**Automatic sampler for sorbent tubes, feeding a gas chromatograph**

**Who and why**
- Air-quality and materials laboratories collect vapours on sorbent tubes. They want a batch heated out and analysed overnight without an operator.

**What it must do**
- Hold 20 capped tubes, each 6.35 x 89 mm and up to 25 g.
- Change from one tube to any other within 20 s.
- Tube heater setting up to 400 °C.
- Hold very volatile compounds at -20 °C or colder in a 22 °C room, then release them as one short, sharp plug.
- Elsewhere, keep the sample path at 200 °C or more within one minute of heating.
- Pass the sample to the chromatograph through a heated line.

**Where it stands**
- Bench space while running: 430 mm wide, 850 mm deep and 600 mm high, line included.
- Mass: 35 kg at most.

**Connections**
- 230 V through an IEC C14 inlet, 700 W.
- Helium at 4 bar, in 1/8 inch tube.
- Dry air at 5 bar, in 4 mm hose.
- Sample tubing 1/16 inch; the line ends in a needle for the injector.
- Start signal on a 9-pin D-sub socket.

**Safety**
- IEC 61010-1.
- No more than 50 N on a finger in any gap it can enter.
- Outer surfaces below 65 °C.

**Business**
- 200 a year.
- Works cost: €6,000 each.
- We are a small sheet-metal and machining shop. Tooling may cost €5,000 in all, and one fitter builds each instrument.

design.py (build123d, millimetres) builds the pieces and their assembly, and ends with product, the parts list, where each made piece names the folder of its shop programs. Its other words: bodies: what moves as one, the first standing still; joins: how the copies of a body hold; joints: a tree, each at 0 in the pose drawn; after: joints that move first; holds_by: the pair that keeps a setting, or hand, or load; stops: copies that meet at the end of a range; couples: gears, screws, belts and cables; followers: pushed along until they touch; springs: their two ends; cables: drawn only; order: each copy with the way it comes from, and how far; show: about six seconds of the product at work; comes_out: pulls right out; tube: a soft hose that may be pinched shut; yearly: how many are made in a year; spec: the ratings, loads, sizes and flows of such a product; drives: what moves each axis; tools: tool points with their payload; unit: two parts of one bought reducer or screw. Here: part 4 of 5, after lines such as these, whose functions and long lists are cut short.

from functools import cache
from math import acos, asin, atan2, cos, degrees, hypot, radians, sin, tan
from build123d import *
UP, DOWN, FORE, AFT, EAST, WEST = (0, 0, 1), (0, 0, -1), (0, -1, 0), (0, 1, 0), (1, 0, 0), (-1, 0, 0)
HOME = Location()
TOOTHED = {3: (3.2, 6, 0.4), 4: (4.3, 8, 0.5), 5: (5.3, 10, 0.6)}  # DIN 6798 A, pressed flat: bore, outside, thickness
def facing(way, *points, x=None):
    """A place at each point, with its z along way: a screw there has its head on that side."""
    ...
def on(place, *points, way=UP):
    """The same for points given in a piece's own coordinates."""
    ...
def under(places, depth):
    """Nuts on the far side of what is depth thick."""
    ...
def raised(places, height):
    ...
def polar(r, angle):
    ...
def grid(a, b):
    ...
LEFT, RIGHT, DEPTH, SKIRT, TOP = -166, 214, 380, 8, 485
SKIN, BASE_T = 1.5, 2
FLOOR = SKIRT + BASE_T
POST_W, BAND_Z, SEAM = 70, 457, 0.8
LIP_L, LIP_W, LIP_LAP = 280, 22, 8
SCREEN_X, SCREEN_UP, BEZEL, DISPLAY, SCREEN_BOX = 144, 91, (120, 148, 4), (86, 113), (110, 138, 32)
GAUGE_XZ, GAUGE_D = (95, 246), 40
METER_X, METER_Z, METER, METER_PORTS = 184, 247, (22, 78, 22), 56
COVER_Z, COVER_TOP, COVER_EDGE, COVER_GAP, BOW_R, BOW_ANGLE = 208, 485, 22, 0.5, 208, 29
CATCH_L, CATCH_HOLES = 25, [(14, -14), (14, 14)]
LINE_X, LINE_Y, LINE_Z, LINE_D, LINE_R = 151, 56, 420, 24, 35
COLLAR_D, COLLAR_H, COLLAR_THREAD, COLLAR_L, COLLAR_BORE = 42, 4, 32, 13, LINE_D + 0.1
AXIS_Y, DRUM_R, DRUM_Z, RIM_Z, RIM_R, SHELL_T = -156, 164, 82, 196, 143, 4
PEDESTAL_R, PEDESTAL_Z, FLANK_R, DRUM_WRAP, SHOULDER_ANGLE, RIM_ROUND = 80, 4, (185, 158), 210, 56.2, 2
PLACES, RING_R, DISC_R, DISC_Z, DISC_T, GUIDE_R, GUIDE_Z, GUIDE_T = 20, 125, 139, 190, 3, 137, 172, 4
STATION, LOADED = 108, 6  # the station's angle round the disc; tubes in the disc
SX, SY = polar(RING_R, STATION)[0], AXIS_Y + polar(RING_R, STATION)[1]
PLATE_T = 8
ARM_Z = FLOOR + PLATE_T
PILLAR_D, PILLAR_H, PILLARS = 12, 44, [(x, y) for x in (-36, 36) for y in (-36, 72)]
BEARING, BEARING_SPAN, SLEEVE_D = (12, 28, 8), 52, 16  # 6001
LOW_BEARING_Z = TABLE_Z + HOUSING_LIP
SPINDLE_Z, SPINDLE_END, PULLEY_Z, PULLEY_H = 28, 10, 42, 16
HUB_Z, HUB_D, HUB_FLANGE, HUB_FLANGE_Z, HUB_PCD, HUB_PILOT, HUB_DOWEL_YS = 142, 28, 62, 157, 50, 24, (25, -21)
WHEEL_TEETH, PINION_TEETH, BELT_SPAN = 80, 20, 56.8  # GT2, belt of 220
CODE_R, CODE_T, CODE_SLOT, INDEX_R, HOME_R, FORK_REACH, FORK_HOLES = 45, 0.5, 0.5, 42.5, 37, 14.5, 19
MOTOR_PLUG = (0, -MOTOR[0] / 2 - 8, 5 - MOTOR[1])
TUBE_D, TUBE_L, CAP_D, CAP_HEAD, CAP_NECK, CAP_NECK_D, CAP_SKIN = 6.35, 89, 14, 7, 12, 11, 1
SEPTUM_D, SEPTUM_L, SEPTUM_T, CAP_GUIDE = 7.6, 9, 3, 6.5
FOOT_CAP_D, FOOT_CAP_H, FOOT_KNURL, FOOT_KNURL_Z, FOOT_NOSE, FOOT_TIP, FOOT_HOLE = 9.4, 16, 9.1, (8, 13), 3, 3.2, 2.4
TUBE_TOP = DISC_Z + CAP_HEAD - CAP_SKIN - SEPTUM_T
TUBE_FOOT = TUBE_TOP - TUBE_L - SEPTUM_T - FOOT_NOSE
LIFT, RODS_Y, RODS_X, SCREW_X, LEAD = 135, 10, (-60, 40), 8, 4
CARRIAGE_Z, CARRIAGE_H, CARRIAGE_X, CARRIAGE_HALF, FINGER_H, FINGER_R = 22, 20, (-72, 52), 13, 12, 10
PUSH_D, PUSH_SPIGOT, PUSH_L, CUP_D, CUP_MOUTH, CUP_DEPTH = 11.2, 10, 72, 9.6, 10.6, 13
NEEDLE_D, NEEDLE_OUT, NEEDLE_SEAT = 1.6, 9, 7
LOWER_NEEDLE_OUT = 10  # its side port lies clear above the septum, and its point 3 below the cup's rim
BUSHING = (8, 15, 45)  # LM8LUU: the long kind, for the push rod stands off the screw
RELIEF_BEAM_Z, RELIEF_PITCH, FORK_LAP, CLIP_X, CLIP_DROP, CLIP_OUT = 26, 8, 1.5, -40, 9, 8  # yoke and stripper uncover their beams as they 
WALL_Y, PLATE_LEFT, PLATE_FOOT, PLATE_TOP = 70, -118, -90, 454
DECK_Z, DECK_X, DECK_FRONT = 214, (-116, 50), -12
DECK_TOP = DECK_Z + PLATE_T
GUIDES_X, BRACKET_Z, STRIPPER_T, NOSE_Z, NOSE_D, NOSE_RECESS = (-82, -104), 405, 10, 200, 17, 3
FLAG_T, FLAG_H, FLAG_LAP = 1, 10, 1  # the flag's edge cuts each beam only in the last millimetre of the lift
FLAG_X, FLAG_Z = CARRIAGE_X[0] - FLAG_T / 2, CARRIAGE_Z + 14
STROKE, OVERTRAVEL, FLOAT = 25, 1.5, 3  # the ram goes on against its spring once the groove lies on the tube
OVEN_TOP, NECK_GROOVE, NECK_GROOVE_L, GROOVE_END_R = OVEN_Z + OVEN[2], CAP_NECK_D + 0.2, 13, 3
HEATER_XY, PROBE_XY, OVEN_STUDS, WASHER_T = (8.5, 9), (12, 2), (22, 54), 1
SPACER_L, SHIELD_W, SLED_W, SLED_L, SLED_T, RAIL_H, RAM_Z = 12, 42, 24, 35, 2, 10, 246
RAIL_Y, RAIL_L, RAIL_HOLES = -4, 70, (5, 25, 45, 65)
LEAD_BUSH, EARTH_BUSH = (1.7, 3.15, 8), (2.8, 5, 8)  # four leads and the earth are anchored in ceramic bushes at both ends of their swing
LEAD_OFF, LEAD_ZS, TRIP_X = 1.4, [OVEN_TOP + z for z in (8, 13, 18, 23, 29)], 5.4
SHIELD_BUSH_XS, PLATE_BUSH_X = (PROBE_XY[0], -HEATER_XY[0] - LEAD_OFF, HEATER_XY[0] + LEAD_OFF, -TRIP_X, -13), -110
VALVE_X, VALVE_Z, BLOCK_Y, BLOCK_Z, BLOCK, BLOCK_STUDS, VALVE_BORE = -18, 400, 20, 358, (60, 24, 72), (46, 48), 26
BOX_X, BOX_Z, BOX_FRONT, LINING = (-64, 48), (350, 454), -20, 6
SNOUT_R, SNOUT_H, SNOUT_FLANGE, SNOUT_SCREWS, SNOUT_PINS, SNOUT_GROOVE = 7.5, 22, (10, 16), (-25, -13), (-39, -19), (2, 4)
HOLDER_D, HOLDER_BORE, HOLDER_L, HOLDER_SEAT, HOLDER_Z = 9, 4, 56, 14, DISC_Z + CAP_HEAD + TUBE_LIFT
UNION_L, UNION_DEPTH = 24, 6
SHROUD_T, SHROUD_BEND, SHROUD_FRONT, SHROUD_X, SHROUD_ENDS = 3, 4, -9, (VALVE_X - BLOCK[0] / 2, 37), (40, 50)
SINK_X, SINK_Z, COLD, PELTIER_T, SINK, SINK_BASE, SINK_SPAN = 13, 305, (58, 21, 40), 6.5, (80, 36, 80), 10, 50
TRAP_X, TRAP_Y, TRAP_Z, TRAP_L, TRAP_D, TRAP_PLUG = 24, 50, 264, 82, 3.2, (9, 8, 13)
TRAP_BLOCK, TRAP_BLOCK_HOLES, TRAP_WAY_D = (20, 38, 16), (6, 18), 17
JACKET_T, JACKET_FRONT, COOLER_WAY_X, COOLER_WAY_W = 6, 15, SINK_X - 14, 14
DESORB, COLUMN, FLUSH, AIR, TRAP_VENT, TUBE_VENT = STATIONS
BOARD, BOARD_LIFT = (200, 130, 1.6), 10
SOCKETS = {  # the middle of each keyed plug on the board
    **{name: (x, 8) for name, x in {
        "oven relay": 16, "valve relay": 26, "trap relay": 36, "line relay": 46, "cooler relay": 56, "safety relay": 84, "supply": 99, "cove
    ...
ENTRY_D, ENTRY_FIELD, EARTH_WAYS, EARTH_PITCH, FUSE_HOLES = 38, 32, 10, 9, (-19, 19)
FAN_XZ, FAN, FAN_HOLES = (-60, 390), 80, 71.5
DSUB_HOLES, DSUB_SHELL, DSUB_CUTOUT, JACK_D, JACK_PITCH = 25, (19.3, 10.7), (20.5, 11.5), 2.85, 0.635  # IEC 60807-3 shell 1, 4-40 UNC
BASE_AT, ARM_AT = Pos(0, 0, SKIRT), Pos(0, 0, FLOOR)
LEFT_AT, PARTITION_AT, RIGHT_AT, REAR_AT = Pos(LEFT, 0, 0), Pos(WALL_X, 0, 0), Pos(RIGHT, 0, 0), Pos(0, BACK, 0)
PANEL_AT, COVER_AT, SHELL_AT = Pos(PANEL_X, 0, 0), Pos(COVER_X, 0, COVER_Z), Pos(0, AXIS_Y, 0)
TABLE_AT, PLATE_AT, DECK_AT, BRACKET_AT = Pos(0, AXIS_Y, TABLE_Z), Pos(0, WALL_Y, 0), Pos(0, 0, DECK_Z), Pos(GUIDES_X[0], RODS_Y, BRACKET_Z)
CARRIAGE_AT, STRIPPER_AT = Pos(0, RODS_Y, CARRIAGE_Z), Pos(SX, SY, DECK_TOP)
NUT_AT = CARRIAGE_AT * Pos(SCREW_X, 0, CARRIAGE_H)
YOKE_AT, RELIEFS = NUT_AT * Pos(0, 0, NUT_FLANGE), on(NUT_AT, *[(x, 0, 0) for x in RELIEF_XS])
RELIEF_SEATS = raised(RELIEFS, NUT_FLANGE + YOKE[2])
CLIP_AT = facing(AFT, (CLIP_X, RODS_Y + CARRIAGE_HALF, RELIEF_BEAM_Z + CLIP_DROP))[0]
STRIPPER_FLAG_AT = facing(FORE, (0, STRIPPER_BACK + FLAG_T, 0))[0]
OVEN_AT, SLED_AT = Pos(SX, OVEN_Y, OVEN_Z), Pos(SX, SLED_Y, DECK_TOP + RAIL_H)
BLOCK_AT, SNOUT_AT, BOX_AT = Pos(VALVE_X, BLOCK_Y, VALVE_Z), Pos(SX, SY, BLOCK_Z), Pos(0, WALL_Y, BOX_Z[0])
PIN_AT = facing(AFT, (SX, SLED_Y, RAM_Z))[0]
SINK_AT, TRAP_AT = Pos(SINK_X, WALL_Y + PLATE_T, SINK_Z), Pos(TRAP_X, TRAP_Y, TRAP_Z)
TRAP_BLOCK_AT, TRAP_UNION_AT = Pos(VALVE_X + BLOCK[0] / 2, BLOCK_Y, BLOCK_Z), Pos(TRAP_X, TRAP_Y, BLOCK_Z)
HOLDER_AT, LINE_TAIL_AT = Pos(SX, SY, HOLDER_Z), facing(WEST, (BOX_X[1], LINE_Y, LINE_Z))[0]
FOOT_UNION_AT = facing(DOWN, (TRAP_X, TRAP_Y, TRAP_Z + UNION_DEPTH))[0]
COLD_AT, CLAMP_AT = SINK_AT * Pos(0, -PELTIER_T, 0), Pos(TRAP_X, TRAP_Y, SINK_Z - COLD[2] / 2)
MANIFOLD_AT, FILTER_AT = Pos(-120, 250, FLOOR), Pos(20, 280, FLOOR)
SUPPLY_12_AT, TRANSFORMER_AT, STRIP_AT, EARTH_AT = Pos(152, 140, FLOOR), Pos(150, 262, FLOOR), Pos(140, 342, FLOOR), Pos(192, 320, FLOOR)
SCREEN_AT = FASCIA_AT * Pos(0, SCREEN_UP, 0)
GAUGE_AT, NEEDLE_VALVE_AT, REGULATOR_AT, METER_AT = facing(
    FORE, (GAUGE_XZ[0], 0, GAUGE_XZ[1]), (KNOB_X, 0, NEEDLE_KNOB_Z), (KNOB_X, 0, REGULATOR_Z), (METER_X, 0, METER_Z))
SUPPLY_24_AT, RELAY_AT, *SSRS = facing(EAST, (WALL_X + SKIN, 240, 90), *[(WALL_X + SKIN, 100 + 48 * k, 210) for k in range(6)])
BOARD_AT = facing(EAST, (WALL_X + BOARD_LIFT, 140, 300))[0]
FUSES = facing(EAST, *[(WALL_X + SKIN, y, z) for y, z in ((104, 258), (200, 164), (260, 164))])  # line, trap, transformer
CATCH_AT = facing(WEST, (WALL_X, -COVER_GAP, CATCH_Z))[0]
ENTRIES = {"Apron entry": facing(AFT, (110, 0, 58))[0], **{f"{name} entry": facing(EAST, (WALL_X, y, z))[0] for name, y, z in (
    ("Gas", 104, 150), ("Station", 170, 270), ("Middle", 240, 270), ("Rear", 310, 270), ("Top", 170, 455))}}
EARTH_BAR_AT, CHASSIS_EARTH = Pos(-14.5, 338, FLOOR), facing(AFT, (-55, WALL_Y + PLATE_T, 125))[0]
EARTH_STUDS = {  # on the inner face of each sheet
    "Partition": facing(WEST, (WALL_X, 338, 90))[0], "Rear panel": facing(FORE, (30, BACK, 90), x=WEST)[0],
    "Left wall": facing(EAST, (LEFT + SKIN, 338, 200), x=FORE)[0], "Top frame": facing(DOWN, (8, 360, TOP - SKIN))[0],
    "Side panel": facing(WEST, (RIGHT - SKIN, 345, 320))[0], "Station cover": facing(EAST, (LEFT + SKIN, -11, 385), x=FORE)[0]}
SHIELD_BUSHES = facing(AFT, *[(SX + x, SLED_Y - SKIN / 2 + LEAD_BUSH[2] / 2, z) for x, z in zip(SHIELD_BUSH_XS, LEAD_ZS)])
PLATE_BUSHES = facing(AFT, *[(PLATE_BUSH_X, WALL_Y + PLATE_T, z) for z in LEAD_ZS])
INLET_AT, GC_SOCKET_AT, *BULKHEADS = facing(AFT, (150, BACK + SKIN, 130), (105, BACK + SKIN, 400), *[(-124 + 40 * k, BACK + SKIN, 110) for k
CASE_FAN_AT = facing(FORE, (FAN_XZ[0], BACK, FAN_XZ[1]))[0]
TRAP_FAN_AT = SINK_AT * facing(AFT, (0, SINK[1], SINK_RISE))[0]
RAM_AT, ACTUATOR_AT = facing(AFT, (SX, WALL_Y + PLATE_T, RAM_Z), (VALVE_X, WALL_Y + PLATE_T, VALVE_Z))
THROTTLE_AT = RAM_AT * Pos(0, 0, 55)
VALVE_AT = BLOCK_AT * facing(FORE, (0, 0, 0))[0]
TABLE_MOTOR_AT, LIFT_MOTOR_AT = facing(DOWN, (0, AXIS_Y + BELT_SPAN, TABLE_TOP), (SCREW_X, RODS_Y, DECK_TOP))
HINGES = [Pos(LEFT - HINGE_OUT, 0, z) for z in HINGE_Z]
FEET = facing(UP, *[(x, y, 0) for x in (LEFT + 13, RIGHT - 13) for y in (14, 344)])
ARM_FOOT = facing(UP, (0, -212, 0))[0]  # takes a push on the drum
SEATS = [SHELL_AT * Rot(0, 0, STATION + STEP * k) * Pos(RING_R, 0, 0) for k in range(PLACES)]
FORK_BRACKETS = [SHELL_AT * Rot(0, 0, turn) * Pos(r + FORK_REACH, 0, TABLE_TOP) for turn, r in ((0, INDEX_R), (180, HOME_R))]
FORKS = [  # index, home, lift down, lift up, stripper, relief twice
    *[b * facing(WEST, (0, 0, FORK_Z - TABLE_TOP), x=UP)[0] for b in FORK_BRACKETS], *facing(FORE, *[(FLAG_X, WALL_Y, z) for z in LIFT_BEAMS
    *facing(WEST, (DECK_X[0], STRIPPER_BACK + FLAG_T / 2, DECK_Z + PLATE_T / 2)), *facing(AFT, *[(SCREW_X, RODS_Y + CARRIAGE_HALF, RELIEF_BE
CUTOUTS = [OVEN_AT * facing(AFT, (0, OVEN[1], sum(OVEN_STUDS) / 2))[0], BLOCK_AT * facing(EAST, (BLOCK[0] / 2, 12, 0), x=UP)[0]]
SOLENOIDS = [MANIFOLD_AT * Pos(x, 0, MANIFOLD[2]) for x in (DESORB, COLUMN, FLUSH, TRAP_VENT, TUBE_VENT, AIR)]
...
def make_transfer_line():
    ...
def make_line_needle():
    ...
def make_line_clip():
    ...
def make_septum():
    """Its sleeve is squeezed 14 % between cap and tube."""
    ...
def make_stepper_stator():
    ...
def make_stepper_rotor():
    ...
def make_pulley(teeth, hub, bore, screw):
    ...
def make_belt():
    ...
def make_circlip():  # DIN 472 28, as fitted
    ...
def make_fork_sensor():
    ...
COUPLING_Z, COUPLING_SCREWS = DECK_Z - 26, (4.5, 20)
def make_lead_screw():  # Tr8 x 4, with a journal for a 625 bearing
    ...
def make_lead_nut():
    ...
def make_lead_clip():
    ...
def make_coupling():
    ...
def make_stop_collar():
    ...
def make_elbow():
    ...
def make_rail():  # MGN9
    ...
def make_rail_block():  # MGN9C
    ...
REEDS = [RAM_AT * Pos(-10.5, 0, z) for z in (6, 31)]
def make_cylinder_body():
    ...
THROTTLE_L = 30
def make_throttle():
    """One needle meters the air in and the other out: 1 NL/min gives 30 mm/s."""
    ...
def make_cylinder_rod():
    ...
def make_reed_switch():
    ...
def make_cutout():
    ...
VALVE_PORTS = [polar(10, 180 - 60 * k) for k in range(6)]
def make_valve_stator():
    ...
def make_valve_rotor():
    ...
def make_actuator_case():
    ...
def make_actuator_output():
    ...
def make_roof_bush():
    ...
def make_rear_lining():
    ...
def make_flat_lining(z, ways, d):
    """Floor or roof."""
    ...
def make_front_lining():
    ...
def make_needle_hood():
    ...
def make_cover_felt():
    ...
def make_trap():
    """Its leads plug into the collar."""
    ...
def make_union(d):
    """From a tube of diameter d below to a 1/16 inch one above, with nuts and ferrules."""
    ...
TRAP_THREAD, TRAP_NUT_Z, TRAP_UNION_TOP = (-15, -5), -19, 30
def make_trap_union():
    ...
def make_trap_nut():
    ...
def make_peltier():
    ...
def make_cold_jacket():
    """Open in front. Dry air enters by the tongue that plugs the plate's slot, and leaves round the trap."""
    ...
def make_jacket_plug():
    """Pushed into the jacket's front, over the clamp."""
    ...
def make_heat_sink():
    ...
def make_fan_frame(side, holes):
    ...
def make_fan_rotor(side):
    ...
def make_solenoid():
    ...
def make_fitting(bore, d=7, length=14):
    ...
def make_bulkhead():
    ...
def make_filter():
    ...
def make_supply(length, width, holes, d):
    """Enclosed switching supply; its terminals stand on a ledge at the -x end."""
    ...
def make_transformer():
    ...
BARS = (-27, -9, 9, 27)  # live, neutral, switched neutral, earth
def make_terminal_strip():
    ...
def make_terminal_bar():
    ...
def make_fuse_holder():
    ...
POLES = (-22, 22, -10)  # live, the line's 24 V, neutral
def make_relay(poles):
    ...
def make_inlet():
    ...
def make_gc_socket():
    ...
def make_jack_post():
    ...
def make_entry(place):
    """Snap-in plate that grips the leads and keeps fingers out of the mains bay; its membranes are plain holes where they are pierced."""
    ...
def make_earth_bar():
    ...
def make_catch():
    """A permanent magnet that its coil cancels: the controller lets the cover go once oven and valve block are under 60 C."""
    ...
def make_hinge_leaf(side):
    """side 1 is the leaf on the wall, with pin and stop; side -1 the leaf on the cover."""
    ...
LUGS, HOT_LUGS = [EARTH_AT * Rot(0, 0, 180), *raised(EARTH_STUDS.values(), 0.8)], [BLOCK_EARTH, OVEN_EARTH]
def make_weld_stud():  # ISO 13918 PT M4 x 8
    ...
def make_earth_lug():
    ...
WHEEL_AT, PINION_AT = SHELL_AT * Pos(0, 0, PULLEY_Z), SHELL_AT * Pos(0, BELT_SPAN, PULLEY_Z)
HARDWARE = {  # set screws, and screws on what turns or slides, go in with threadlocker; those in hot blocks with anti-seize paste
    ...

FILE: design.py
    "Transformer nut": ("ISO4032 M6", under([TRANSFORMER_AT], BASE_T)),
    "Strip screw": ("ISO7380 M3x10", STRIP_SCREWS),
    "Relay screw": ("ISO7380 M3x8", RELAY_SCREWS),
    "Fuse screw": ("ISO7380 M3x8", FUSE_SCREWS),
    "Standoff": ("STANDOFF M3x10", STANDOFFS),
    "Board screw": ("ISO7380 M3x6", BOARD_SCREWS),
    "Catch screw": ("ISO7380 M3x6", CATCH_SCREWS),
    "Partition screw": ("ISO7380 M3x6", PARTITION_FEET),
    "Partition tie screw": ("ISO7380 M4x10", PARTITION_TIES),
    "Wall screw": ("ISO7380 M3x6", LEFT_SCREWS),
    "Top screw": ("ISO7380 M3x6", TOP_SCREWS + POST_SCREWS),
    "Rear screw": ("ISO7380 M3x6", REAR_SCREWS),
    "Side screw": ("ISO7380 M3x6", SIDE_SCREWS),
    "Inlet screw": ("ISO7380 M3x6", INLET_SCREWS),
    "Hinge screw": ("ISO7380 M3x5", HINGE_SCREWS),
    "Bulkhead nut": ("ISO4035 M8x1", under(BULKHEADS, SKIN)),
    "Flowmeter nut": ("ISO4035 M8x1", under(METER_ENDS, SKIN)),
    "Gauge nut": ("ISO4035 M8x1", under([GAUGE_AT], 17)),
    "Panel nut": ("ISO4035 M8x1", [NEEDLE_VALVE_AT, REGULATOR_AT]),
}


def fitted(use):
    name, places = HARDWARE[use]
    return [place * make_standard(name) for place in places]


def copies(places, piece):
    return [place * piece for place in places]


TUBES = SEATS[:LOADED]
BEARINGS = [SHELL_AT * Pos(0, 0, LOW_BEARING_Z + k * BEARING_SPAN) for k in range(2)]
THRUST_AT, LINE_AT = Pos(SCREW_X, RODS_Y, ARM_Z), Pos(LINE_X, LINE_Y, TOP)
LINE_TAIL = 6.5
LIPS = facing(WEST, (RIGHT - SKIN, POST_W + LIP_W / 2 - LIP_LAP, 240), x=UP) + facing(WEST, (RIGHT - SKIN, 230, BAND_Z + LIP_W / 2 - LIP_LAP))
REGULATOR_PORTS, NEEDLE_PORTS = [(-8, 6), (8, 6), (0, -7)], [(-5, 0), (5, 0)]


# Leads and gas tubes

LEAD_BEND = 3.3  # bend radius in diameters


def out(place, at, way=UP):
    """Where a lead leaves a piece, and which way."""
    return on(place, at, way=way)[0]


def way_points(start, end, moves):
    """Corners of a lead that runs square. Each move takes one coordinate to a value or, bare, to that of the end."""
    corners = [start.position]
    for axis, value in (("xyz".index(move[0]), move[1:]) for move in moves.split()):
        corners.append(Vector([float(value or b) if k == axis else a for k, (a, b) in enumerate(zip(corners[-1], end.position))]))
    return corners


def laid(d, start, end, moves, body="frame"):
    """Points and headings along it, with its bends."""
    corners, r = way_points(start, end, moves), LEAD_BEND * d
    ways = [(b - a).normalized() for a, b in zip(corners, corners[1:])]
    points = [(corners[0], ways[0])]
    for corner, a, b in zip(corners[1:], ways, ways[1:]):
        points += [(corner + (b - a) * r + a * (r * s) - b * (r * c), a * c + b * s) for c, s in (polar(1, turn) for turn in (0, 45, 90))]
    points.append((corners[-1], ways[-1]))
    return [[body, [round(v, 2) for v in p], [round(v, 3) + 0 for v in way]]
            for k, (p, way) in enumerate(points) if k == 0 or (p - points[k - 1][0]).length > 0.2]


LIVE, NEUTRAL, EARTH, PLUS, MINUS, SHEATH, PTFE = (f"{c} plastic" for c in ("brown", "blue", "green", "red", "black", "grey", "white"))
PAIR, SLEEVE, HOT_EARTH = (PLUS, MINUS), "white cloth", "green cloth"  # where it is hot: stranded nickel-plated copper in mica and glass braid, to 450 C
OVEN_WIRE, HOT_EARTH_D, LIFT_HOSE, FORK_LEAD = 1.6, 2.6, 3.2, 2.5  # a hot block's earth is 1.5 mm2, 0.013 ohm to the bar; the trap's leads are 1 mm2
CAPILLARY, PIPE, HOSE = "stainless steel", "copper", "#4aa0e0 rubber"

PLUG = {name: out(BOARD_AT, (x, y, BOARD[2] + 5)) for name, (x, y) in SOCKETS.items()}
INLET = on(INLET_AT, (-8, 14, -40), (8, 14, -40), (6, -12, -40), (-6, -12, -40), way=DOWN)  # live, neutral, earth twice
STRIP = on(STRIP_AT, *[(9 * k - 31.5, y, 16) for k in range(8) for y in (-5, 5)])  # four to each bar
EARTH_BAR = on(EARTH_BAR_AT, *[(EARTH_PITCH * (k - (EARTH_WAYS - 1) / 2), 0, 10) for k in range(EARTH_WAYS)])
LUG = {name: out(lug, (0, 14, 2.5), AFT)
       for name, lug in zip(("Base", *EARTH_STUDS, "Valve block", "Oven block", "Mechanism plate"), [*LUGS, *HOT_LUGS, CHASSIS_EARTH])}
MAIN, COOLER = (on(at, *[(6.5 - length / 2, 9 * k - 36, 20) for k in range(9)])  # live, neutral, earth, minus three times, plus three times
                for at, length in ((SUPPLY_24_AT, 215), (SUPPLY_12_AT * Rot(0, 0, -90), 129)))
SAFETY = on(RELAY_AT, *[(x, y, 27) for y in POLES[:2] for x in (-13.5, 13.5)], (-13.5, POLES[2], 27), *[(13.5, POLES[2] + y, 27) for y in (-2, 2)])
LINE_FUSE, TRAP_FUSE, PRIMARY_FUSE = (on(f, (-11, 0, 16), (11, 0, 16)) for f in FUSES)
RELAY_IN, RELAY_ON, RELAY_OUT = ([out(r, (x, y, 27)) for r in SSRS] for x, y in ((-13.5, -24), (-13.5, -20), (13.5, -22)))
CONTROL = [out(r, (0, 8, 30)) for r in (*SSRS, RELAY_AT)]
PRIMARY, SECONDARY = (on(TRANSFORMER_AT, (-4, y, 40), (4, y, 40)) for y in (35, -35))
HEATER = [on(h, (-LEAD_OFF, 0, 0), (LEAD_OFF, 0, 0)) for h in (*OVEN_HEATERS, BLOCK_HEATER)]
TRIP = [on(CUTOUTS[0], (-TRIP_X, -6, 3), (HEATER_XY[0] - LEAD_OFF, -3.7, 3), (HEATER_XY[0] - LEAD_OFF, -3.7, 7), way=FORE),
        on(CUTOUTS[1], (8, 0, 4.5), (8, 0, 8.5), way=EAST)]
LINE_LEADS = facing(DOWN, *[(x, LINE_Y, LINE_Z - LINE_D / 2) for x in (92, 100, 108)])
TRAP_LEADS = [out(TRAP_AT, (x * TRAP_PLUG[0] / 2, y * TRAP_PLUG[0] / 2, TRAP_PLUG[1] + 1.5), (x, y, 0)) for x, y, _ in (WEST, EAST, AFT)]
PELTIER_LEADS = on(SINK_AT, (-17, -2.5, -20), (-12, -2.5, -20), way=DOWN)
PURGE_END = facing(DOWN, (COOLER_WAY_X - 0.5, WALL_Y + 2.4, SINK_Z - COLD[2] / 2 - 4))[0]
VALVE_NUTS, FITTING = on(VALVE_AT, *[(x, y, 16) for x, y in VALVE_PORTS]), Pos(0, 0, 14)
REAR_PORTS, METER_TAILS = under(BULKHEADS, 20), under(METER_ENDS, 22)  # carrier in, from the chromatograph, vent, air
FILTER_PORTS = on(FILTER_AT, (0, 6, 78), (0, -6, 78))
REGULATOR_TAILS, NEEDLE_TAILS = (on(at, *[(x, y, -SKIN - length - 8) for x, y in ports], way=DOWN)
                                 for at, length, ports in ((REGULATOR_AT, 40, REGULATOR_PORTS), (NEEDLE_VALVE_AT, 30, NEEDLE_PORTS)))

OVEN_SIDE, FRAME_SIDE = (facing(way, *[(x, y, z) for z in LEAD_ZS]) for x, y, way in ((-62, 58, EAST), (PLATE_BUSH_X + 9, 58 - STROKE / 2, WEST)))
ELBOW, LOOP_START, LOOP_END = (facing(way, at)[0] for way, at in (
    (WEST, (SX - 14, SY, CARRIAGE_Z - 7)), (FORE, (-104, -20, CARRIAGE_Z - 7)), (AFT, (-104, 150, CARRIAGE_Z - 7 + LIFT / 2))))
RELIEF_LEAD, RELIEF_LOOP = out(FORKS[5], (-6, 0, CLIP_OUT), WEST), facing(AFT, (-98, 42, RELIEF_BEAM_Z), (-98, 200, RELIEF_BEAM_Z + LIFT / 2))
RELIEF_RUN = RELIEF_LOOP[1], PLUG["relief"], "y239 z267 x82 y z x"
SHROUD_WALLS = f"y{SHROUD_FRONT + 0.85}", f"x{SHROUD_X[1] - 0.85}"
HINGE_SLACK = facing(DOWN, (-150, -11, 340), (-150, -11, 265))  # the cover's earth lead twists between these
OVEN_LINKS = [(TRIP[0][1], HEATER[1][0], f"z{OVEN_TOP + 7} y z"), (TRIP[0][2], HEATER[0][1], f"z{OVEN_TOP + 15.5} y x z")]

OVEN_LEADS = [  # diameter, finish; start and way on the oven; end and way on the frame
    (OVEN_WIRE, SLEEVE, out(OVEN_PROBE, (0, 0, 2)), "z y x", PLUG["oven heat"], "x-110 y z273 x93 z x"),
    (OVEN_WIRE, SLEEVE, HEATER[0][0], "z y x", STRIP[9], "x-110 y232 z276 x111 z72 y333 x y z"),
    (OVEN_WIRE, SLEEVE, HEATER[1][1], "z y x", STRIP[10], "x-110 y236 z279 x y314 z54 y z"),
    (OVEN_WIRE, SLEEVE, TRIP[0][0], "z y x", RELAY_OUT[0], "x-110 y240 z276.5 x129 z y x"),
    (HOT_EARTH_D, HOT_EARTH, LUG["Oven block"], "x-51.63 z y x", EARTH_BAR[4], "x-110 y280 z225 x y z"),
]
LEADS = [  # diameter, finish, start, end, way
    # Mains
    (2.2, LIVE, INLET[0], STRIP[1], "y330 x y z"),
    (2.2, NEUTRAL, INLET[1], STRIP[5], "y327 z66 x y z"),
    (2.2, EARTH, INLET[2], LUG["Base"], "y297 x z y"),
    (2.2, EARTH, INLET[3], STRIP[15], "y330 z39 x189 y x z"),
    (2.2, LIVE, STRIP[0], MAIN[0], "z y x"),
    (2.2, NEUTRAL, STRIP[4], MAIN[1], "z y x"),
    (2.2, EARTH, STRIP[12], MAIN[2], "z48 y318 x93 z y x"),
    (2.2, LIVE, STRIP[2], COOLER[0], "z69 x96 y x z"),
    (2.2, NEUTRAL, STRIP[6], COOLER[1], "z51 y318 x108 y216 x y z"),
    (2.2, EARTH, STRIP[14], COOLER[2], "z75 x96 y x z"),
    (2.2, LIVE, STRIP[3], SAFETY[0], "z159 y69 z y x"),
    (2.2, NEUTRAL, STRIP[7], SAFETY[4], "z93 y316 z162 y69 z y x"),
    (2.2, NEUTRAL, SAFETY[5], STRIP[8], "x105 z72 y x z"),
    (2.2, LIVE, SAFETY[1], RELAY_IN[0], "x99 z168 y z x"),
    (2.2, LIVE, RELAY_ON[0], RELAY_ON[1], "x93 y x"),
    (1.6, SLEEVE, RELAY_OUT[1], TRIP[1][0], "x123 z300 y170 z469 x y z"),
    (1.6, SLEEVE, TRIP[1][1], HEATER[2][1], "z438 y15 x y z"),
    (1.6, SLEEVE, HEATER[2][0], STRIP[11], "z462 x-11 y159 x y324 z80 y z"),
    (2.2, LIVE, RELAY_IN[1], PRIMARY_FUSE[0], "x99 z147 y z x"),  # looped on from the safety relay's pole: the transformer stays on
    (2.2, LIVE, PRIMARY_FUSE[1], PRIMARY[0], "x93 z78 y x z"),
    (2.2, NEUTRAL, PRIMARY[1], SAFETY[6], "z x99 y x"),
    # Earth for each panel, for the chassis and for the valve block
    (2.2, EARTH, STRIP[13], EARTH_BAR[9], "z51 y321 z261 x9 z45 x y z"),
    (1.6, EARTH, LUG["Left wall"], EARTH_BAR[1], "z70 x z"),
    (2.2, EARTH, LUG["Mechanism plate"], EARTH_BAR[0], "z92 y259 z58 y z"),
    (HOT_EARTH_D, HOT_EARTH, LUG["Valve block"], EARTH_BAR[3], "y13 z470 y270 z60 y z"),
    (1.6, EARTH, LUG["Top frame"], EARTH_BAR[5], "y z100 x z"),
    (1.6, EARTH, LUG["Rear panel"], EARTH_BAR[6], "z60 y356 x y z"),
    (1.6, EARTH, LUG["Side panel"], EARTH_BAR[7], "z258 y318 x z27 y z"),
    (1.6, EARTH, LUG["Partition"], EARTH_BAR[8], "z50 x z"),
    # Low voltage power
    (2.2, SLEEVE, SECONDARY[0], TRAP_FUSE[0], "z128 y x108 z x"),
    (2.2, SLEEVE, TRAP_FUSE[1], RELAY_IN[2], "x99 y z x"),
    (2.2, SLEEVE, RELAY_OUT[2], TRAP_LEADS[0], "x105 z234 y164 z257 x2 y z x"),
    (2.2, SLEEVE, SECONDARY[1], TRAP_LEADS[1], "z147 y90 x36 z234 y z x"),
    (2.2, PLUS, MAIN[8], PLUG["supply"] * Pos(-2, 0, 0), "x90 z183 y255 z y x"),
    (2.2, MINUS, MAIN[5], PLUG["supply"] * Pos(2, 0, 0), "x105 z285 y x84 z x"),
    (2.2, PLUS, MAIN[7], LINE_FUSE[1], "x96 z x81 y x"),
    (2.2, PLUS, LINE_FUSE[0], SAFETY[2], "x93 y108 z y x"),
    (2.2, PLUS, SAFETY[3], RELAY_IN[3], "x108 z y x"),
    (2.2, PLUS, RELAY_OUT[3], LINE_LEADS[0], "x93 z246 x63 y39 x y z"),
    (2.2, MINUS, LINE_LEADS[1], MAIN[4], "z153 y156 z y x"),
    (2.2, PLUS, COOLER[8], RELAY_IN[4], "z y x"),
    (2, PLUS, RELAY_OUT[4], PELTIER_LEADS[0], "x93 z264 y162 x y z"),
    (2, MINUS, PELTIER_LEADS[1], COOLER[5], "z264 y159 x y z"),
    # Drives and outputs
    (4, SHEATH, PLUG["carousel motor"], out(TABLE_MOTOR_AT, MOTOR_PLUG, FORE), "x113 y177 z68 y-39 x z y"),
    (4, SHEATH, PLUG["lift motor"], out(LIFT_MOTOR_AT, MOTOR_PLUG, FORE), "x90 z363 y198 z282 y168 x-54 y66 x-21 z225 x z y"),
    (4.5, SHEATH, PLUG["actuator"], out(ACTUATOR_AT, (0, 0, 103)), "x90 z465 y165 x y198 z y"),
    (3, PAIR, PLUG["solenoid 1"], out(SOLENOIDS[0], (0, 0, 48)), "x84 z264 y x z"),
    (3, PAIR, PLUG["solenoid 2"], out(SOLENOIDS[1], (0, 0, 48)), "x84 z261 y318 x y z"),
    (3, PAIR, PLUG["solenoid 3"], out(SOLENOIDS[2], (0, 0, 48)), "x84 z279 x y327 z255 y z"),
    (3, PAIR, PLUG["solenoid 4"], out(SOLENOIDS[3], (0, 0, 48)), "x84 z267 x z99 y z"),
    (3, PAIR, PLUG["solenoid 5"], out(SOLENOIDS[4], (0, 0, 48)), "x87 y300 z276 x z99 y z"),
    (3, PAIR, PLUG["air valve"], out(SOLENOIDS[5], (0, 0, 48)), "x87 z273 y306 x z96 y z"),
    (3, PAIR, PLUG["oven relay"], CONTROL[0], "x99 y123 z y x"),
    (3, PAIR, PLUG["valve relay"], CONTROL[1], "x84 z261 y x108 z x"),
    (3, PAIR, PLUG["trap relay"], CONTROL[2], "x93 z267 y153 x117 y z x"),
    (3, PAIR, PLUG["line relay"], CONTROL[3], "x99 z243 y z x"),
    (3, PAIR, PLUG["cooler relay"], CONTROL[4], "x84 z243 y x108 z x"),
    (4.5, SHEATH, PLUG["safety relay"], CONTROL[5], "x105 y z x"),
    (3, PAIR, PLUG["trap fan"], out(TRAP_FAN_AT, (-FAN / 2, 22, 12), WEST), "x87 y288 z261 y246 x-39 z y x"),
    (3, PAIR, PLUG["case fan"], out(CASE_FAN_AT, (FAN / 2, 26, 16), EAST), "x84 y348 z270 y318 x-9 z y x"),
    # Sensors and links
    (FORK_LEAD, SHEATH, PLUG["index"], out(FORKS[0], (4, 3.5, 8), AFT), "x96 y123 z60 y-51 x y-135 z y"),
    (FORK_LEAD, SHEATH, PLUG["home"], out(FORKS[1], (4, -3.5, 8), FORE), "x108 y66 z72 y-56 x y-135 z y"),
    (FORK_LEAD, SHEATH, PLUG["lift down"], out(FORKS[2], (-6, 0, 10), WEST), "x96 y120 z153 y96 x-92 z y x"),
    (FORK_LEAD, SHEATH, PLUG["lift up"], out(FORKS[3], (-6, 0, 10), WEST), "x88 y108 z158 x-105 z y x"),
    (FORK_LEAD, SHEATH, PLUG["stripper"], out(FORKS[4], (6, 0, 8), EAST), "x89 z278 y176 x z y"),
    (2.5, PAIR, PLUG["oven shut"], out(REEDS[0], (-2, 0, 12), WEST), "x84 y129 z267 y159 x-60 y z x"),
    (2.5, PAIR, PLUG["oven open"], out(REEDS[1], (-2, 0, 12), WEST), "x81 y183 z264 x-60 z y x"),
    (2.5, PAIR, PLUG["cover"] * Pos(-2.5, 0, 0), out(CATCH_AT, (CATCH_L, 0, 8), EAST), "x81 z270 x27 y213 z231 y33 z x y"),
    (2.5, PAIR, PLUG["cover"] * Pos(2.5, 0, 0), out(CATCH_AT, (CATCH_L, 5, 8), EAST), "x81 z270 x21 z y57 x y"),
    (2, SLEEVE, PLUG["trap heat"], TRAP_LEADS[2], "x96 z258 x z243 y63 z y"),
    (2, SLEEVE, PLUG["valve heat"], out(BLOCK_PROBE, (0, 0, 2)), "x90 z461.5 x y z"),
    (2.5, SHEATH, PLUG["line heat"], LINE_LEADS[2], "x z399 y z"),
    (2, SHEATH, PLUG["cold block"], out(COLD_PROBE, (0, 0, 2)), "x96 z267 y174 x z246 y z"),
    (3, SHEATH, PLUG["pressure"], out(TRANSDUCER_AT, (0, 0, 32)), "x84 z315 y180 z276 x z y"),
    (4, SHEATH, PLUG["screen"], out(SCREEN_AT, (0, -44, -SCREEN_BOX[2] - 8), DOWN), "x z y"),
    (4, SHEATH, PLUG["chromatograph"], out(GC_SOCKET_AT, (0, 0, -10), DOWN), "x z369 y339 z y"),
    # Carrier gas: filter, regulator, gauge, manifold
    (3.2, PIPE, REAR_PORTS[0], FILTER_PORTS[0], "y z135 x z"),
    (3.2, PIPE, FILTER_PORTS[1], REGULATOR_TAILS[1], "z138 y108 x z y"),
    (3.2, PIPE, REGULATOR_TAILS[0], out(GAUGE_AT, (0, 0, -30), DOWN), "y61 z270 x z y"),
    (3.2, PIPE, REGULATOR_TAILS[2], CARRIER_PORT * FITTING, "y93 z156 x-156 z y x"),
    # Sample: the upper needle's own tail, valve, along the shroud to the trap, valve, back-flush tee
    (1.6, CAPILLARY, out(HOLDER_AT, (0, 0, HOLDER_L)), VALVE_NUTS[0], f"z{BLOCK_Z + SNOUT_H - SNOUT_GROOVE[1] + 0.9} y-2 z x y"),
    (1.6, CAPILLARY, VALVE_NUTS[1], out(TRAP_UNION_AT, (0, 0, TRAP_UNION_TOP)), " ".join([*SHROUD_WALLS, "y x z"])),
    (1.6, CAPILLARY, out(FOOT_UNION_AT, (0, 0, UNION_L)), VALVE_NUTS[4], "z239 y150 x32.5 z y-2 x y"),
    (1.6, CAPILLARY, VALVE_NUTS[5], FRONT_PORT[FLUSH] * FITTING, "y-7 x35.5 y153 z120 x z y"),
    # Vent, of the trap in desorption and of the tube in back-flush: its solenoid, needle valve, flowmeter, outlet
    (3.2, PIPE, REAR_PORT[FLUSH] * FITTING, REAR_PORT[TRAP_VENT] * FITTING, "y292 x y"),
    (3.2, PIPE, REAR_PORT[DESORB] * FITTING, REAR_PORT[TUBE_VENT] * FITTING, "y318 x y"),
    (3.2, PIPE, VENT_PORT * FITTING, NEEDLE_TAILS[0], "x30 y171 z x y"),
    (3.2, PIPE, NEEDLE_TAILS[1], METER_TAILS[0], "y51 x z y"),
    (3.2, PIPE, METER_TAILS[1], REAR_PORTS[2], "y48 x156 z156 y99 x z y"),
    # The chromatograph's carrier: through the second station and the valve into the line's own tail, which lies along the shroud
    (3.2, PIPE, REAR_PORTS[1], REAR_PORT[COLUMN] * FITTING, "y305 z y"),
    (1.6, CAPILLARY, VALVE_NUTS[3], FRONT_PORT[COLUMN] * FITTING, "y-2 x35.5 y156 z126 x z y"),
    (1.6, CAPILLARY, VALVE_NUTS[2], out(LINE_TAIL_AT, (0, 0, LINE_TAIL)), " z ".join(SHROUD_WALLS) + " y x"),
    # Dry air for the oven's cylinder, and to keep frost out of the cold jacket
    (4, HOSE, REAR_PORTS[3], AIR_PORT * FITTING, "y294 z x y"),
    (4, HOSE, FRONT_PORT[AIR] * FITTING, out(THROTTLE_AT, (0, 0, THROTTLE_L)), "y186 z45 x-12 z x y"),
    (3.2, PTFE, PURGE_PORT * FITTING, PURGE_END, "y150 x z258 y z"),
]


def cable(d, finish, through):
    """One lead or, for a pair, two thin cores side by side."""
    if finish != PAIR:
        return [{"d": d, "finish": finish, "through": through}]
    core = round(0.4 * d, 1)
    return [{"d": core, "finish": colour,
             "through": [[body, [round(v + side * core / 2 * (1 - w * sum(way)), 2) for v, w in zip(p, way)], way] for body, p, way in through]}
            for side, colour in zip((-1, 1), PAIR)]


CABLES = sum([
    *[cable(d, finish, laid(d, *run)) for d, finish, *run in LEADS],
    *[cable(OVEN_WIRE, SLEEVE, laid(OVEN_WIRE, *run, "oven")) for run in OVEN_LINKS],
    *[cable(d, finish, laid(d, start, a, riding, "oven") + laid(d, b, end, fixed))  # they swing between oven and frame
      for (d, finish, start, riding, end, fixed), a, b in zip(OVEN_LEADS, OVEN_SIDE, FRAME_SIDE)],
    cable(OVEN_WIRE, EARTH, laid(OVEN_WIRE, LUG["Station cover"], HINGE_SLACK[0], "z360 x z", "cover") + laid(OVEN_WIRE, HINGE_SLACK[1], EARTH_BAR[2], "z235 y x z")),
    cable(LIFT_HOSE, PTFE, laid(LIFT_HOSE, ELBOW, LOOP_START, "x y", "carriage") + laid(LIFT_HOSE, LOOP_END, FRONT_PORT[DESORB] * FITTING, "y162 x-129 z x y")),  # a free loop
    cable(FORK_LEAD, SHEATH, laid(FORK_LEAD, RELIEF_LEAD, RELIEF_LOOP[0], "x y", "carriage") + laid(FORK_LEAD, *RELIEF_RUN)),  # drag-chain cable, beside it
    cable(1.2, SHEATH, laid(1.2, *[out(f, (6, 0, CLIP_OUT), EAST) for f in FORKS[5:]], "x20 z x", "carriage")),  # from one relief fork to the other
], [])


def crossings(place):
    """Size and position of each lead that passes through an entry."""
    runs = [*[(d, way_points(*run)) for d, _, *run in LEADS], (FORK_LEAD, way_points(*RELIEF_RUN)),
            *[(lead[0], way_points(b, *lead[4:])) for lead, b in zip(OVEN_LEADS, FRAME_SIDE)]]
    for d, corners in runs:
        local = [Plane(place).to_local_coords(c) for c in corners]
        yield from ((d, (a.X, a.Y)) for a, b in zip(local, local[1:]) if a.Z * b.Z < 0 and Vector(a.X, a.Y).length < ENTRY_FIELD / 2)


if __name__ == "__main__":
    stator, rotor, stem, relay = make_stepper_stator(), make_stepper_rotor(), make_valve_stem(), make_relay(1)
    cutout, solenoid, fuse = make_cutout(), make_solenoid(), make_fuse_holder()
    assembly = Compound(children=[
        BASE_AT * make_base(),  # Base-1
        LEFT_AT * make_left_wall(),  # Left wall-1
        PARTITION_AT * make_partition(),  # Partition-1
        RIGHT_AT * make_top_frame(),  # Top frame-1
        PANEL_AT * make_front_panel(),  # Front panel-1
        RIGHT_AT * make_side_panel(),  # Side panel-1
        *copies(LIPS, make_lip_strip()),  # Lip strip
        REAR_AT * make_rear_panel(),  # Rear panel-1
        COVER_AT * make_station_cover(),  # Station cover-1
        COVER_AT * Pos(0, 0, COVER_TOP - COVER_Z - SKIN) * make_cover_cap(),  # Cover cap-1
        COVER_AT * Pos(0, 0, 20) * make_cover_felt(),  # Cover felt-1
        *copies(HINGES, make_hinge_leaf(1)),  # Wall leaf
        *copies(HINGES, make_hinge_leaf(-1)),  # Cover leaf
        CATCH_AT * make_catch(),  # Magnet catch-1
        SHELL_AT * Pos(0, 0, DRUM_Z) * make_drum_band(),  # Drum band-1
        SHELL_AT * Pos(0, 0, RIM_Z - SHELL_T) * make_rim(),  # Rim-1
        SHELL_AT * Pos(0, 0, DRUM_Z) * make_drum_floor(),  # Drum floor-1
        SHELL_AT * Pos(0, 0, PEDESTAL_Z) * make_pedestal_band(),  # Pedestal band-1
        SHELL_AT * Pos(0, 0, FLOOR - SHELL_T) * make_pedestal_floor(),  # Pedestal floor-1
        HOME * make_left_cheek(),  # Left cheek-1
        HOME * make_right_cheek(),  # Right cheek-1
        *copies(raised(EAR_SCREWS, -SKIN), make_ear()),  # Ear
        *copies([*FEET, ARM_FOOT], make_foot()),  # Foot
        LINE_AT * make_line_collar(),  # Line collar-1
        under([LINE_AT], SKIN)[0] * make_nut(COLLAR_THREAD, 36, 10),  # Collar nut-1
        LINE_AT * make_transfer_line(),  # Transfer line-1
        LINE_AT * Pos(line_path() @ 1) * make_line_needle(),  # Line needle-1
        LINE_TAIL_AT * make_ring(0.8, NEEDLE_D, LINE_TAIL),  # Line tail-1
        LINE_AT * Pos(0, 0, -COLLAR_L) * make_line_clip(),  # Line clip-1
        SCREEN_AT * make_screen_case(),  # Screen case-1
        SCREEN_AT * make_screen_glass(),  # Screen glass-1
        *copies(SCREEN_CLAMPS, make_screen_clamp()),  # Screen clamp
        GAUGE_AT * make_gauge_case(),  # Gauge case-1
        GAUGE_AT * make_gauge_dial(),  # Gauge dial-1
        GAUGE_AT * Rot(0, 0, 225) * make_gauge_pointer(),  # Gauge pointer-1
        GAUGE_AT * make_ring(0, GAUGE_D - 4, 1.5, 8),  # Gauge window-1
        GAUGE_AT * make_gauge_clamp(),  # Gauge clamp-1
        REGULATOR_AT * make_panel_valve(26, 40, REGULATOR_PORTS),  # Regulator-1
        REGULATOR_AT * stem,  # Regulator stem-1
        REGULATOR_AT * make_knob(17, 32),  # Pressure knob-1
        NEEDLE_VALVE_AT * make_panel_valve(18, 30, NEEDLE_PORTS),  # Needle valve-1
        NEEDLE_VALVE_AT * stem,  # Needle valve stem-1
        NEEDLE_VALVE_AT * make_knob(14, 25),  # Flow knob-1
        NEEDLE_VALVE_AT * make_ring(0, 9, 0.5, 24.5),  # Flow knob cap-1
        METER_AT * make_flowmeter_body(),  # Flowmeter body-1
        *copies(METER_ENDS, make_flowmeter_port()),  # Flowmeter port
        METER_AT * Pos(0, 7.6 - METER_PORTS / 2, METER[2] / 2) * make_float(),  # Flowmeter float-1
        ARM_AT * make_carousel_arm(),  # Carousel arm-1
        Pos(0, 0, ARM_Z) * make_arm_rib(),  # Arm rib-1
        *copies(on(SHELL_AT, *[(x, y, ARM_Z) for x, y in PILLARS]), make_pillar()),  # Pillar
        TABLE_AT * make_spindle_plate(),  # Spindle plate-1
        TABLE_AT * make_bearing_housing(),  # Bearing housing-1
        *copies(BEARINGS, make_ring(17.7, *BEARING[1:])),  # Spindle bearing outer ring
        *copies(BEARINGS, make_ring(BEARING[0], 17.1, BEARING[2])),  # Spindle bearing inner ring
        BEARINGS[0] * Pos(0, 0, BEARING[2]) * make_outer_spacer(),  # Outer spacer-1
        BEARINGS[0] * Pos(0, 0, BEARING[2]) * make_inner_spacer(),  # Inner spacer-1
        BEARINGS[1] * Pos(0, 0, BEARING[2]) * make_circlip(),  # Circlip-1
        SHELL_AT * Pos(0, 0, SPINDLE_Z) * make_spindle(),  # Spindle-1
        WHEEL_AT * Pos(0, 0, PULLEY_H) * make_pulley_spacer(),  # Pulley spacer-1
        WHEEL_AT * make_pulley(WHEEL_TEETH, 24, SPINDLE_END + 0.02, 4),  # Wheel pulley-1
        SHELL_AT * Pos(0, 0, HUB_FLANGE_Z - CODE_T) * make_code_disc(),  # Code disc-1
        WHEEL_AT * Pos(0, 0, 8.5) * make_belt(),  # Belt-1
        PINION_AT * make_pulley(PINION_TEETH, 16, 5.02, 3),  # Motor pulley-1
        TABLE_MOTOR_AT * stator,  # Carousel motor-1
        TABLE_MOTOR_AT * rotor,  # Carousel rotor-1
        *copies(FORK_BRACKETS, make_fork_bracket()),  # Fork bracket
        *copies(FORKS, make_fork_sensor()),  # Fork sensor
        SHELL_AT * Pos(0, 0, HUB_Z) * make_hub(),  # Hub-1
        SHELL_AT * Pos(0, 0, GUIDE_Z) * make_guide_disc(),  # Guide disc-1
        *copies(raised(SEATS, GUIDE_Z), make_tube_seat()),  # Tube seat
        SHELL_AT * Pos(0, 0, DISC_Z - DISC_T) * make_blue_disc(),  # Blue disc-1
        *copies(raised(TUBES, TUBE_TOP - TUBE_L), make_ring(5, TUBE_D, TUBE_L)),  # Sorbent tube
        *copies(raised(TUBES, DISC_Z), make_top_cap()),  # Top cap
        *copies(raised(TUBES, TUBE_FOOT), make_bottom_cap()),  # Bottom cap
        *copies(under(TUBES, -TUBE_TOP - SEPTUM_T) + raised(TUBES, TUBE_FOOT + FOOT_NOSE), make_septum()),  # Septum
        PLATE_AT * make_mechanism_plate(),  # Mechanism plate-1
        DECK_AT * make_deck(),  # Deck-1
        facing(FORE, (0, DECK_FRONT, 0))[0] * make_lift_guard(),  # Lift guard-1
        HOME * make_oven_guard(),  # Oven guard-1
        *copies([Pos(x, RODS_Y, FLOOR) for x in RODS_X], make_ring(0, 8, DECK_TOP - FLOOR)),  # Lift rod

        Pos(RODS_X[0], RODS_Y, ARM_Z) * make_ring(8.1, 15, CARRIAGE_Z - ARM_Z),  # Stop ring-1
        Pos(RODS_X[0], RODS_Y, CARRIAGE_Z + BUSHING[2] + LIFT) * make_stop_collar(),  # Stop collar-1
        CARRIAGE_AT * make_carriage(),  # Carriage-1
        *copies(on(CARRIAGE_AT, *[(x, 0, 0) for x in RODS_X]), make_ring(BUSHING[0] + 0.04, *BUSHING[1:])),  # Lift bushing
        NUT_AT * make_lead_nut(),  # Lead nut-1
        YOKE_AT * make_nut_yoke(),  # Nut yoke-1
        *copies(RELIEFS, make_relief_sleeve()),  # Relief sleeve
        *copies(RELIEF_SEATS, make_relief_spring()),  # Relief spring
        CLIP_AT * make_lead_clip(),  # Lead clip-1
        facing(EAST, (FLAG_X - FLAG_T / 2, RODS_Y, FLAG_Z))[0] * make_flag(),  # Flag-1
        Pos(SX, SY, CARRIAGE_Z) * make_push_rod(),  # Push rod-1
        Pos(SX, SY, CARRIAGE_Z + PUSH_L - CUP_DEPTH) * make_ring(0.8, NEEDLE_D, LOWER_NEEDLE_OUT + NEEDLE_SEAT - 1, 1 - NEEDLE_SEAT),  # Lower needle-1
        facing(DOWN, (SX, SY, CARRIAGE_Z))[0] * make_elbow(),  # Elbow-1
        THRUST_AT * Pos(0, 0, -5) * make_ring(9.1, 16, 5),  # Thrust bearing outer ring-1
        THRUST_AT * Pos(0, 0, -5) * make_ring(5, 8.5, 5),  # Thrust bearing inner ring-1
        THRUST_AT * make_lead_screw(),  # Lead screw-1
        Pos(SCREW_X, RODS_Y, COUPLING_Z) * make_coupling(),  # Coupling-1
        LIFT_MOTOR_AT * stator,  # Lift motor-1
        LIFT_MOTOR_AT * rotor,  # Lift rotor-1
        *copies([Pos(x, RODS_Y, DECK_Z) for x in GUIDES_X], make_ring(0, 6, BRACKET_Z + PLATE_T - DECK_Z)),  # Stripper rod
        BRACKET_AT * make_rod_bracket(),  # Rod bracket-1
        STRIPPER_AT * make_stripper_arm(),  # Stripper arm-1
        *copies([Pos(x, RODS_Y, DECK_TOP) for x in GUIDES_X], make_ring(6.04, 12, SPRING_Z - DECK_TOP)),  # Stripper bushing
        Pos(SX, SY, NOSE_Z) * make_stripper_cup(),  # Stripper cup-1
        STRIPPER_FLAG_AT * make_stripper_flag(),  # Stripper flag-1
        Pos(GUIDES_X[0], RODS_Y, SPRING_Z) * make_stripper_spring(),  # Stripper spring-1
        Pos(SX, RAIL_Y, DECK_TOP) * make_rail(),  # Rail-1
        SLED_AT * Pos(0, SLED_L / 2, 0) * make_rail_block(),  # Rail block-1
        SLED_AT * make_oven_bracket(),  # Oven bracket-1
        OVEN_AT * make_oven_shield(),  # Oven shield-1
        OVEN_AT * make_oven_block(),  # Oven block-1
        *copies(under(OVEN_SCREWS, SLED_T + SKIN), make_ring(4.3, 9, SPACER_L)),  # Oven spacer
        *copies(OVEN_SCREWS, make_ring(4.3, 9, WASHER_T)),  # Oven washer
        PIN_AT * make_ram_pin(),  # Ram pin-1
        PIN_AT * Pos(0, 0, SLED_T) * make_oven_spring(),  # Oven spring-1
        *copies([*OVEN_HEATERS, BLOCK_HEATER], make_ring(0, 6, 50, -50)),  # Cartridge heater
        *copies([OVEN_PROBE], make_ring(0, 3, 27, -25)),  # Thermocouple
        *copies([BLOCK_PROBE, COLD_PROBE], make_ring(0, 3, 27, -25)),  # Platinum sensor
        CUTOUTS[0] * cutout,  # Oven cutout-1
        CUTOUTS[1] * cutout,  # Block cutout-1
        *copies(SHIELD_BUSHES[:-1] + PLATE_BUSHES[:-1], make_ring(*LEAD_BUSH, -LEAD_BUSH[2])),  # Lead bush
        *copies(SHIELD_BUSHES[-1:] + PLATE_BUSHES[-1:], make_ring(*EARTH_BUSH, -EARTH_BUSH[2])),  # Earth bush
        RAM_AT * make_cylinder_body(),  # Cylinder-1
        RAM_AT * make_cylinder_rod(),  # Cylinder rod-1
        THROTTLE_AT * make_throttle(),  # Speed controller-1
        *copies(REEDS, make_reed_switch()),  # Reed switch
        BOX_AT * make_valve_box(),  # Valve box-1
        BOX_AT * make_valve_lid(),  # Valve lid-1
        *copies(ROOF_WAYS, make_roof_bush()),  # Roof bush
        BOX_AT * make_rear_lining(),  # Rear lining-1
        BOX_AT * make_front_lining(),  # Front lining-1
        BOX_AT * make_flat_lining(SKIN, [TRAP_UNION_AT], TRAP_WAY_D),  # Floor lining-1
        BOX_AT * make_flat_lining(BOX_H - SKIN - LINING, ROOF_WAYS, WAY_D),  # Roof lining-1
        BLOCK_AT * make_valve_block(),  # Valve block-1
        *copies(under(BLOCK_SCREWS, PLATE_T + SKIN), make_ring(4.3, 9, WALL_Y - SKIN - BLOCK_Y - BLOCK[1])),  # Valve spacer
        VALVE_AT * make_valve_stator(),  # Valve stator-1
        VALVE_AT * make_valve_rotor(),  # Valve rotor-1
        ACTUATOR_AT * make_actuator_case(),  # Actuator-1
        ACTUATOR_AT * make_actuator_output(),  # Actuator output-1
        SNOUT_AT * make_needle_block(),  # Needle block-1
        HOLDER_AT * make_needle_holder(),  # Needle holder-1
        HOLDER_AT * make_ring(0.8, NEEDLE_D, NEEDLE_OUT + HOLDER_L, -NEEDLE_OUT),  # Upper needle-1
        HOME * make_valve_shroud(),  # Valve shroud-1
        SNOUT_AT * make_needle_hood(),  # Needle hood-1
        SINK_AT * make_heat_sink(),  # Heat sink-1
        SINK_AT * make_peltier(),  # Peltier cooler-1
        COLD_AT * make_cold_block(),  # Cold block-1
        CLAMP_AT * make_cold_clamp(),  # Cold clamp-1
        COLD_AT * make_cold_jacket(),  # Cold jacket-1
        COLD_AT * make_jacket_plug(),  # Jacket plug-1
        TRAP_BLOCK_AT * make_trap_block(),  # Trap block-1
        TRAP_UNION_AT * make_trap_union(),  # Trap union-1
        TRAP_UNION_AT * Pos(0, 0, TRAP_NUT_Z) * make_trap_nut(),  # Trap nut-1
        FOOT_UNION_AT * make_union(TRAP_D),  # Foot union-1
        TRAP_AT * make_trap(),  # Trap-1
        TRAP_FAN_AT * make_fan_frame(FAN, FAN_HOLES),  # Trap fan-1
        TRAP_FAN_AT * make_fan_rotor(FAN),  # Trap fan rotor-1
        CASE_FAN_AT * make_fan_frame(FAN, FAN_HOLES),  # Case fan-1
        CASE_FAN_AT * make_fan_rotor(FAN),  # Case fan rotor-1
        MANIFOLD_AT * make_manifold(),  # Manifold-1
        *copies(SOLENOIDS[:5], solenoid),  # Solenoid valve
        SOLENOIDS[5] * solenoid,  # Air valve-1
        *copies(PIPE_PORTS, make_fitting(2.2)),  # Fitting
        *copies(CAPILLARY_PORTS, make_fitting(0.8)),  # Capillary fitting
        *copies(HOSE_PORTS, make_fitting(2.5)),  # Hose fitting
        PURGE_PORT * make_fitting(0.5),  # Purge restrictor-1
        TRANSDUCER_AT * make_fitting(2, 11, 32),  # Pressure sensor-1
        FILTER_AT * make_filter(),  # Gas filter-1
        *copies(BULKHEADS[:3], make_bulkhead()),  # Bulkhead
        BULKHEADS[3] * make_bulkhead(),  # Air bulkhead-1
        SUPPLY_24_AT * make_supply(215, 115, grid(150, 50), 4),  # Main supply-1
        SUPPLY_12_AT * Rot(0, 0, -90) * make_supply(129, 97, [(-30, 0), (30, 0)], 3),  # Cooler supply-1
        TRANSFORMER_AT * make_transformer(),  # Transformer-1
        STRIP_AT * make_terminal_strip(),  # Terminal strip-1
        *copies([STRIP_AT * Pos(x, 0, 0) for x in BARS], make_terminal_bar()),  # Short bar
        FUSES[0] * fuse,  # Line fuse-1
        FUSES[1] * fuse,  # Trap fuse-1
        FUSES[2] * fuse,  # Transformer fuse-1
        EARTH_BAR_AT * make_earth_bar(),  # Earth bar-1
        *copies(EARTH_STUDS.values(), make_weld_stud()),  # Weld stud
        *copies([*LUGS, CHASSIS_EARTH], make_earth_lug()),  # Earth lug
        *copies(GUARD_SCREWS, make_ring(*TOOTHED[3])),  # Toothed washer M3
        *copies(DECK_SCREWS + BAFFLE_SCREWS, make_ring(*TOOTHED[4])),  # Toothed washer M4
        *copies(ARM_SCREWS, make_ring(*TOOTHED[5])),  # Toothed washer M5
        *copies(HOT_LUGS, make_earth_lug()),  # Hot earth lug
        RELAY_AT * make_relay(3),  # Safety relay-1
        *copies(SSRS[:2], relay),  # Mains relay
        SSRS[2] * relay,  # Trap relay-1
        *copies(SSRS[3:], relay),  # DC relay
        BOARD_AT * make_controller_board(),  # Controller board-1
        ENTRIES["Apron entry"] * make_entry(ENTRIES["Apron entry"]),  # Apron entry-1
        ENTRIES["Gas entry"] * make_entry(ENTRIES["Gas entry"]),  # Gas entry-1
        ENTRIES["Station entry"] * make_entry(ENTRIES["Station entry"]),  # Station entry-1
        ENTRIES["Middle entry"] * make_entry(ENTRIES["Middle entry"]),  # Middle entry-1
        ENTRIES["Rear entry"] * make_entry(ENTRIES["Rear entry"]),  # Rear entry-1
        ENTRIES["Top entry"] * make_entry(ENTRIES["Top entry"]),  # Top entry-1
        INLET_AT * make_inlet(),  # Mains inlet-1
        GC_SOCKET_AT * make_gc_socket(),  # GC socket-1
        *copies(GC_SCREWS, make_jack_post()),  # Socket screw
        *copies(under(GC_SCREWS, 1 + SKIN), make_nut(JACK_D, 4.75, 1.6)),  # Socket nut
        *fitted("Base nut"),  # Base nut
        *fitted("Left wall nut"),  # Left wall nut
        *fitted("Partition nut"),  # Partition nut
        *fitted("Top frame nut"),  # Top frame nut
        *fitted("Rear panel nut"),  # Rear panel nut
        *fitted("Station cover nut"),  # Station cover nut
        *fitted("Valve box nut"),  # Valve box nut
        *fitted("Oven guard nut"),  # Oven guard nut
        *fitted("Oven guard screw"),  # Oven guard screw
        *fitted("Fork nut"),  # Fork nut
        *fitted("Foot nut"),  # Foot nut
        *fitted("Foot screw"),  # Foot screw
        *fitted("Arm foot screw"),  # Arm foot screw
        *fitted("Earth stud"),  # Earth stud
        *fitted("Earth nut"),  # Earth nut
        *fitted("Valve earth screw"),  # Valve earth screw
        *fitted("Oven earth screw"),  # Oven earth screw
        *fitted("Chassis earth screw"),  # Chassis earth screw
        *fitted("Earth bar screw"),  # Earth bar screw
        *fitted("Guard screw"),  # Guard screw
        *fitted("Arm screw"),  # Arm screw
        *fitted("Rib screw"),  # Rib screw
        *fitted("Pillar foot screw"),  # Pillar foot screw
        *fitted("Pillar head screw"),  # Pillar head screw
        *fitted("Housing screw"),  # Housing screw
        *fitted("Carousel motor screw"),  # Carousel motor screw
        *fitted("Spindle nut"),  # Spindle nut
        *fitted("Wheel set screw"),  # Wheel set screw
        *fitted("Pinion set screw"),  # Pinion set screw
        *fitted("Hub set screw"),  # Hub set screw
        *fitted("Hub dowel"),  # Hub dowel
        *fitted("Code disc screw"),  # Code disc screw
        *fitted("Fork screw"),  # Fork screw
        *fitted("Lift fork screw"),  # Lift fork screw
        *fitted("Fork bracket screw"),  # Fork bracket screw
        *fitted("Guide disc screw"),  # Guide disc screw
        *fitted("Disc screw"),  # Disc screw
        *fitted("Shell screw"),  # Shell screw
        *fitted("Ear insert"),  # Ear insert
        *fitted("Ear screw"),  # Ear screw
        *fitted("Plate screw"),  # Plate screw
        *fitted("Plate dowel"),  # Plate dowel
        *fitted("Deck screw"),  # Deck screw
        *fitted("Deck dowel"),  # Deck dowel
        *fitted("Bracket screw"),  # Bracket screw
        *fitted("Lift motor screw"),  # Lift motor screw
        *fitted("Coupling set screw"),  # Coupling set screw
        *fitted("Nut screw"),  # Nut screw
        *fitted("Relief screw"),  # Relief screw
        *fitted("Lead clip screw"),  # Lead clip screw
        *fitted("Flag screw"),  # Flag screw
        *fitted("Push rod set screw"),  # Push rod set screw
        *fitted("Rail screw"),  # Rail screw
        *fitted("Rail block washer"),  # Rail block washer
        *fitted("Rail block screw"),  # Rail block screw
        *fitted("Oven screw"),  # Oven screw
        *fitted("Oven heater set screw"),  # Oven heater set screw
        *fitted("Cylinder screw"),  # Cylinder screw
        *fitted("Ram clip"),  # Ram clip
        *fitted("Cutout screw"),  # Cutout screw
        *fitted("Valve block screw"),  # Valve block screw
        *fitted("Valve block dowel"),  # Valve block dowel
        *fitted("Valve heater set screw"),  # Valve heater set screw
        *fitted("Valve flange screw"),  # Valve flange screw
        *fitted("Trap block screw"),  # Trap block screw
        *fitted("Needle block screw"),  # Needle block screw
        *fitted("Needle block dowel"),  # Needle block dowel
        *fitted("Holder set screw"),  # Holder set screw
        *fitted("Shroud screw"),  # Shroud screw
        *fitted("Shroud front screw"),  # Shroud front screw
        *fitted("Actuator screw"),  # Actuator screw
        *fitted("Lid screw"),  # Lid screw
        *fitted("Heat sink screw"),  # Heat sink screw
        *fitted("Cold block screw"),  # Cold block screw
        *fitted("Cold block washer"),  # Cold block washer
        *fitted("Cold clamp screw"),  # Cold clamp screw
        *fitted("Cold clamp washer"),  # Cold clamp washer
        *fitted("Trap union nut"),  # Trap union nut
        *fitted("Trap fan screw"),  # Trap fan screw
        *fitted("Case fan screw"),  # Case fan screw
        *fitted("Case fan nut"),  # Case fan nut
        *fitted("Solenoid screw"),  # Solenoid screw
        *fitted("Manifold screw"),  # Manifold screw
        *fitted("Filter screw"),  # Filter screw
        *fitted("Cooler supply screw"),  # Cooler supply screw
        *fitted("Main supply screw"),  # Main supply screw
        *fitted("Transformer bolt"),  # Transformer bolt
        *fitted("Transformer nut"),  # Transformer nut
        *fitted("Strip screw"),  # Strip screw
        *fitted("Relay screw"),  # Relay screw
        *fitted("Fuse screw"),  # Fuse screw
        *fitted("Standoff"),  # Standoff
        *fitted("Board screw"),  # Board screw
        *fitted("Catch screw"),  # Catch screw
        *fitted("Partition screw"),  # Partition screw
        *fitted("Partition tie screw"),  # Partition tie screw
        *fitted("Wall screw"),  # Wall screw
        *fitted("Top screw"),  # Top screw
        *fitted("Rear screw"),  # Rear screw
        *fitted("Side screw"),  # Side screw
        *fitted("Inlet screw"),  # Inlet screw
        *fitted("Hinge screw"),  # Hinge screw
        *fitted("Bulkhead nut"),  # Bulkhead nut
        *fitted("Flowmeter nut"),  # Flowmeter nut
        *fitted("Gauge nut"),  # Gauge nut
        *fitted("Panel nut"),  # Panel nut
    ])


# The product

YEARLY = 200
WHITE, STEEL, STAINLESS, ALU = "#f1f1ee paint", "steel DC01", "stainless steel 304", "aluminium 6061-T6"


def made(name, material, finish, **more):
    return {name: {"folder": name.lower().replace(" ", "_"), "material": material, "finish": finish, **more}}
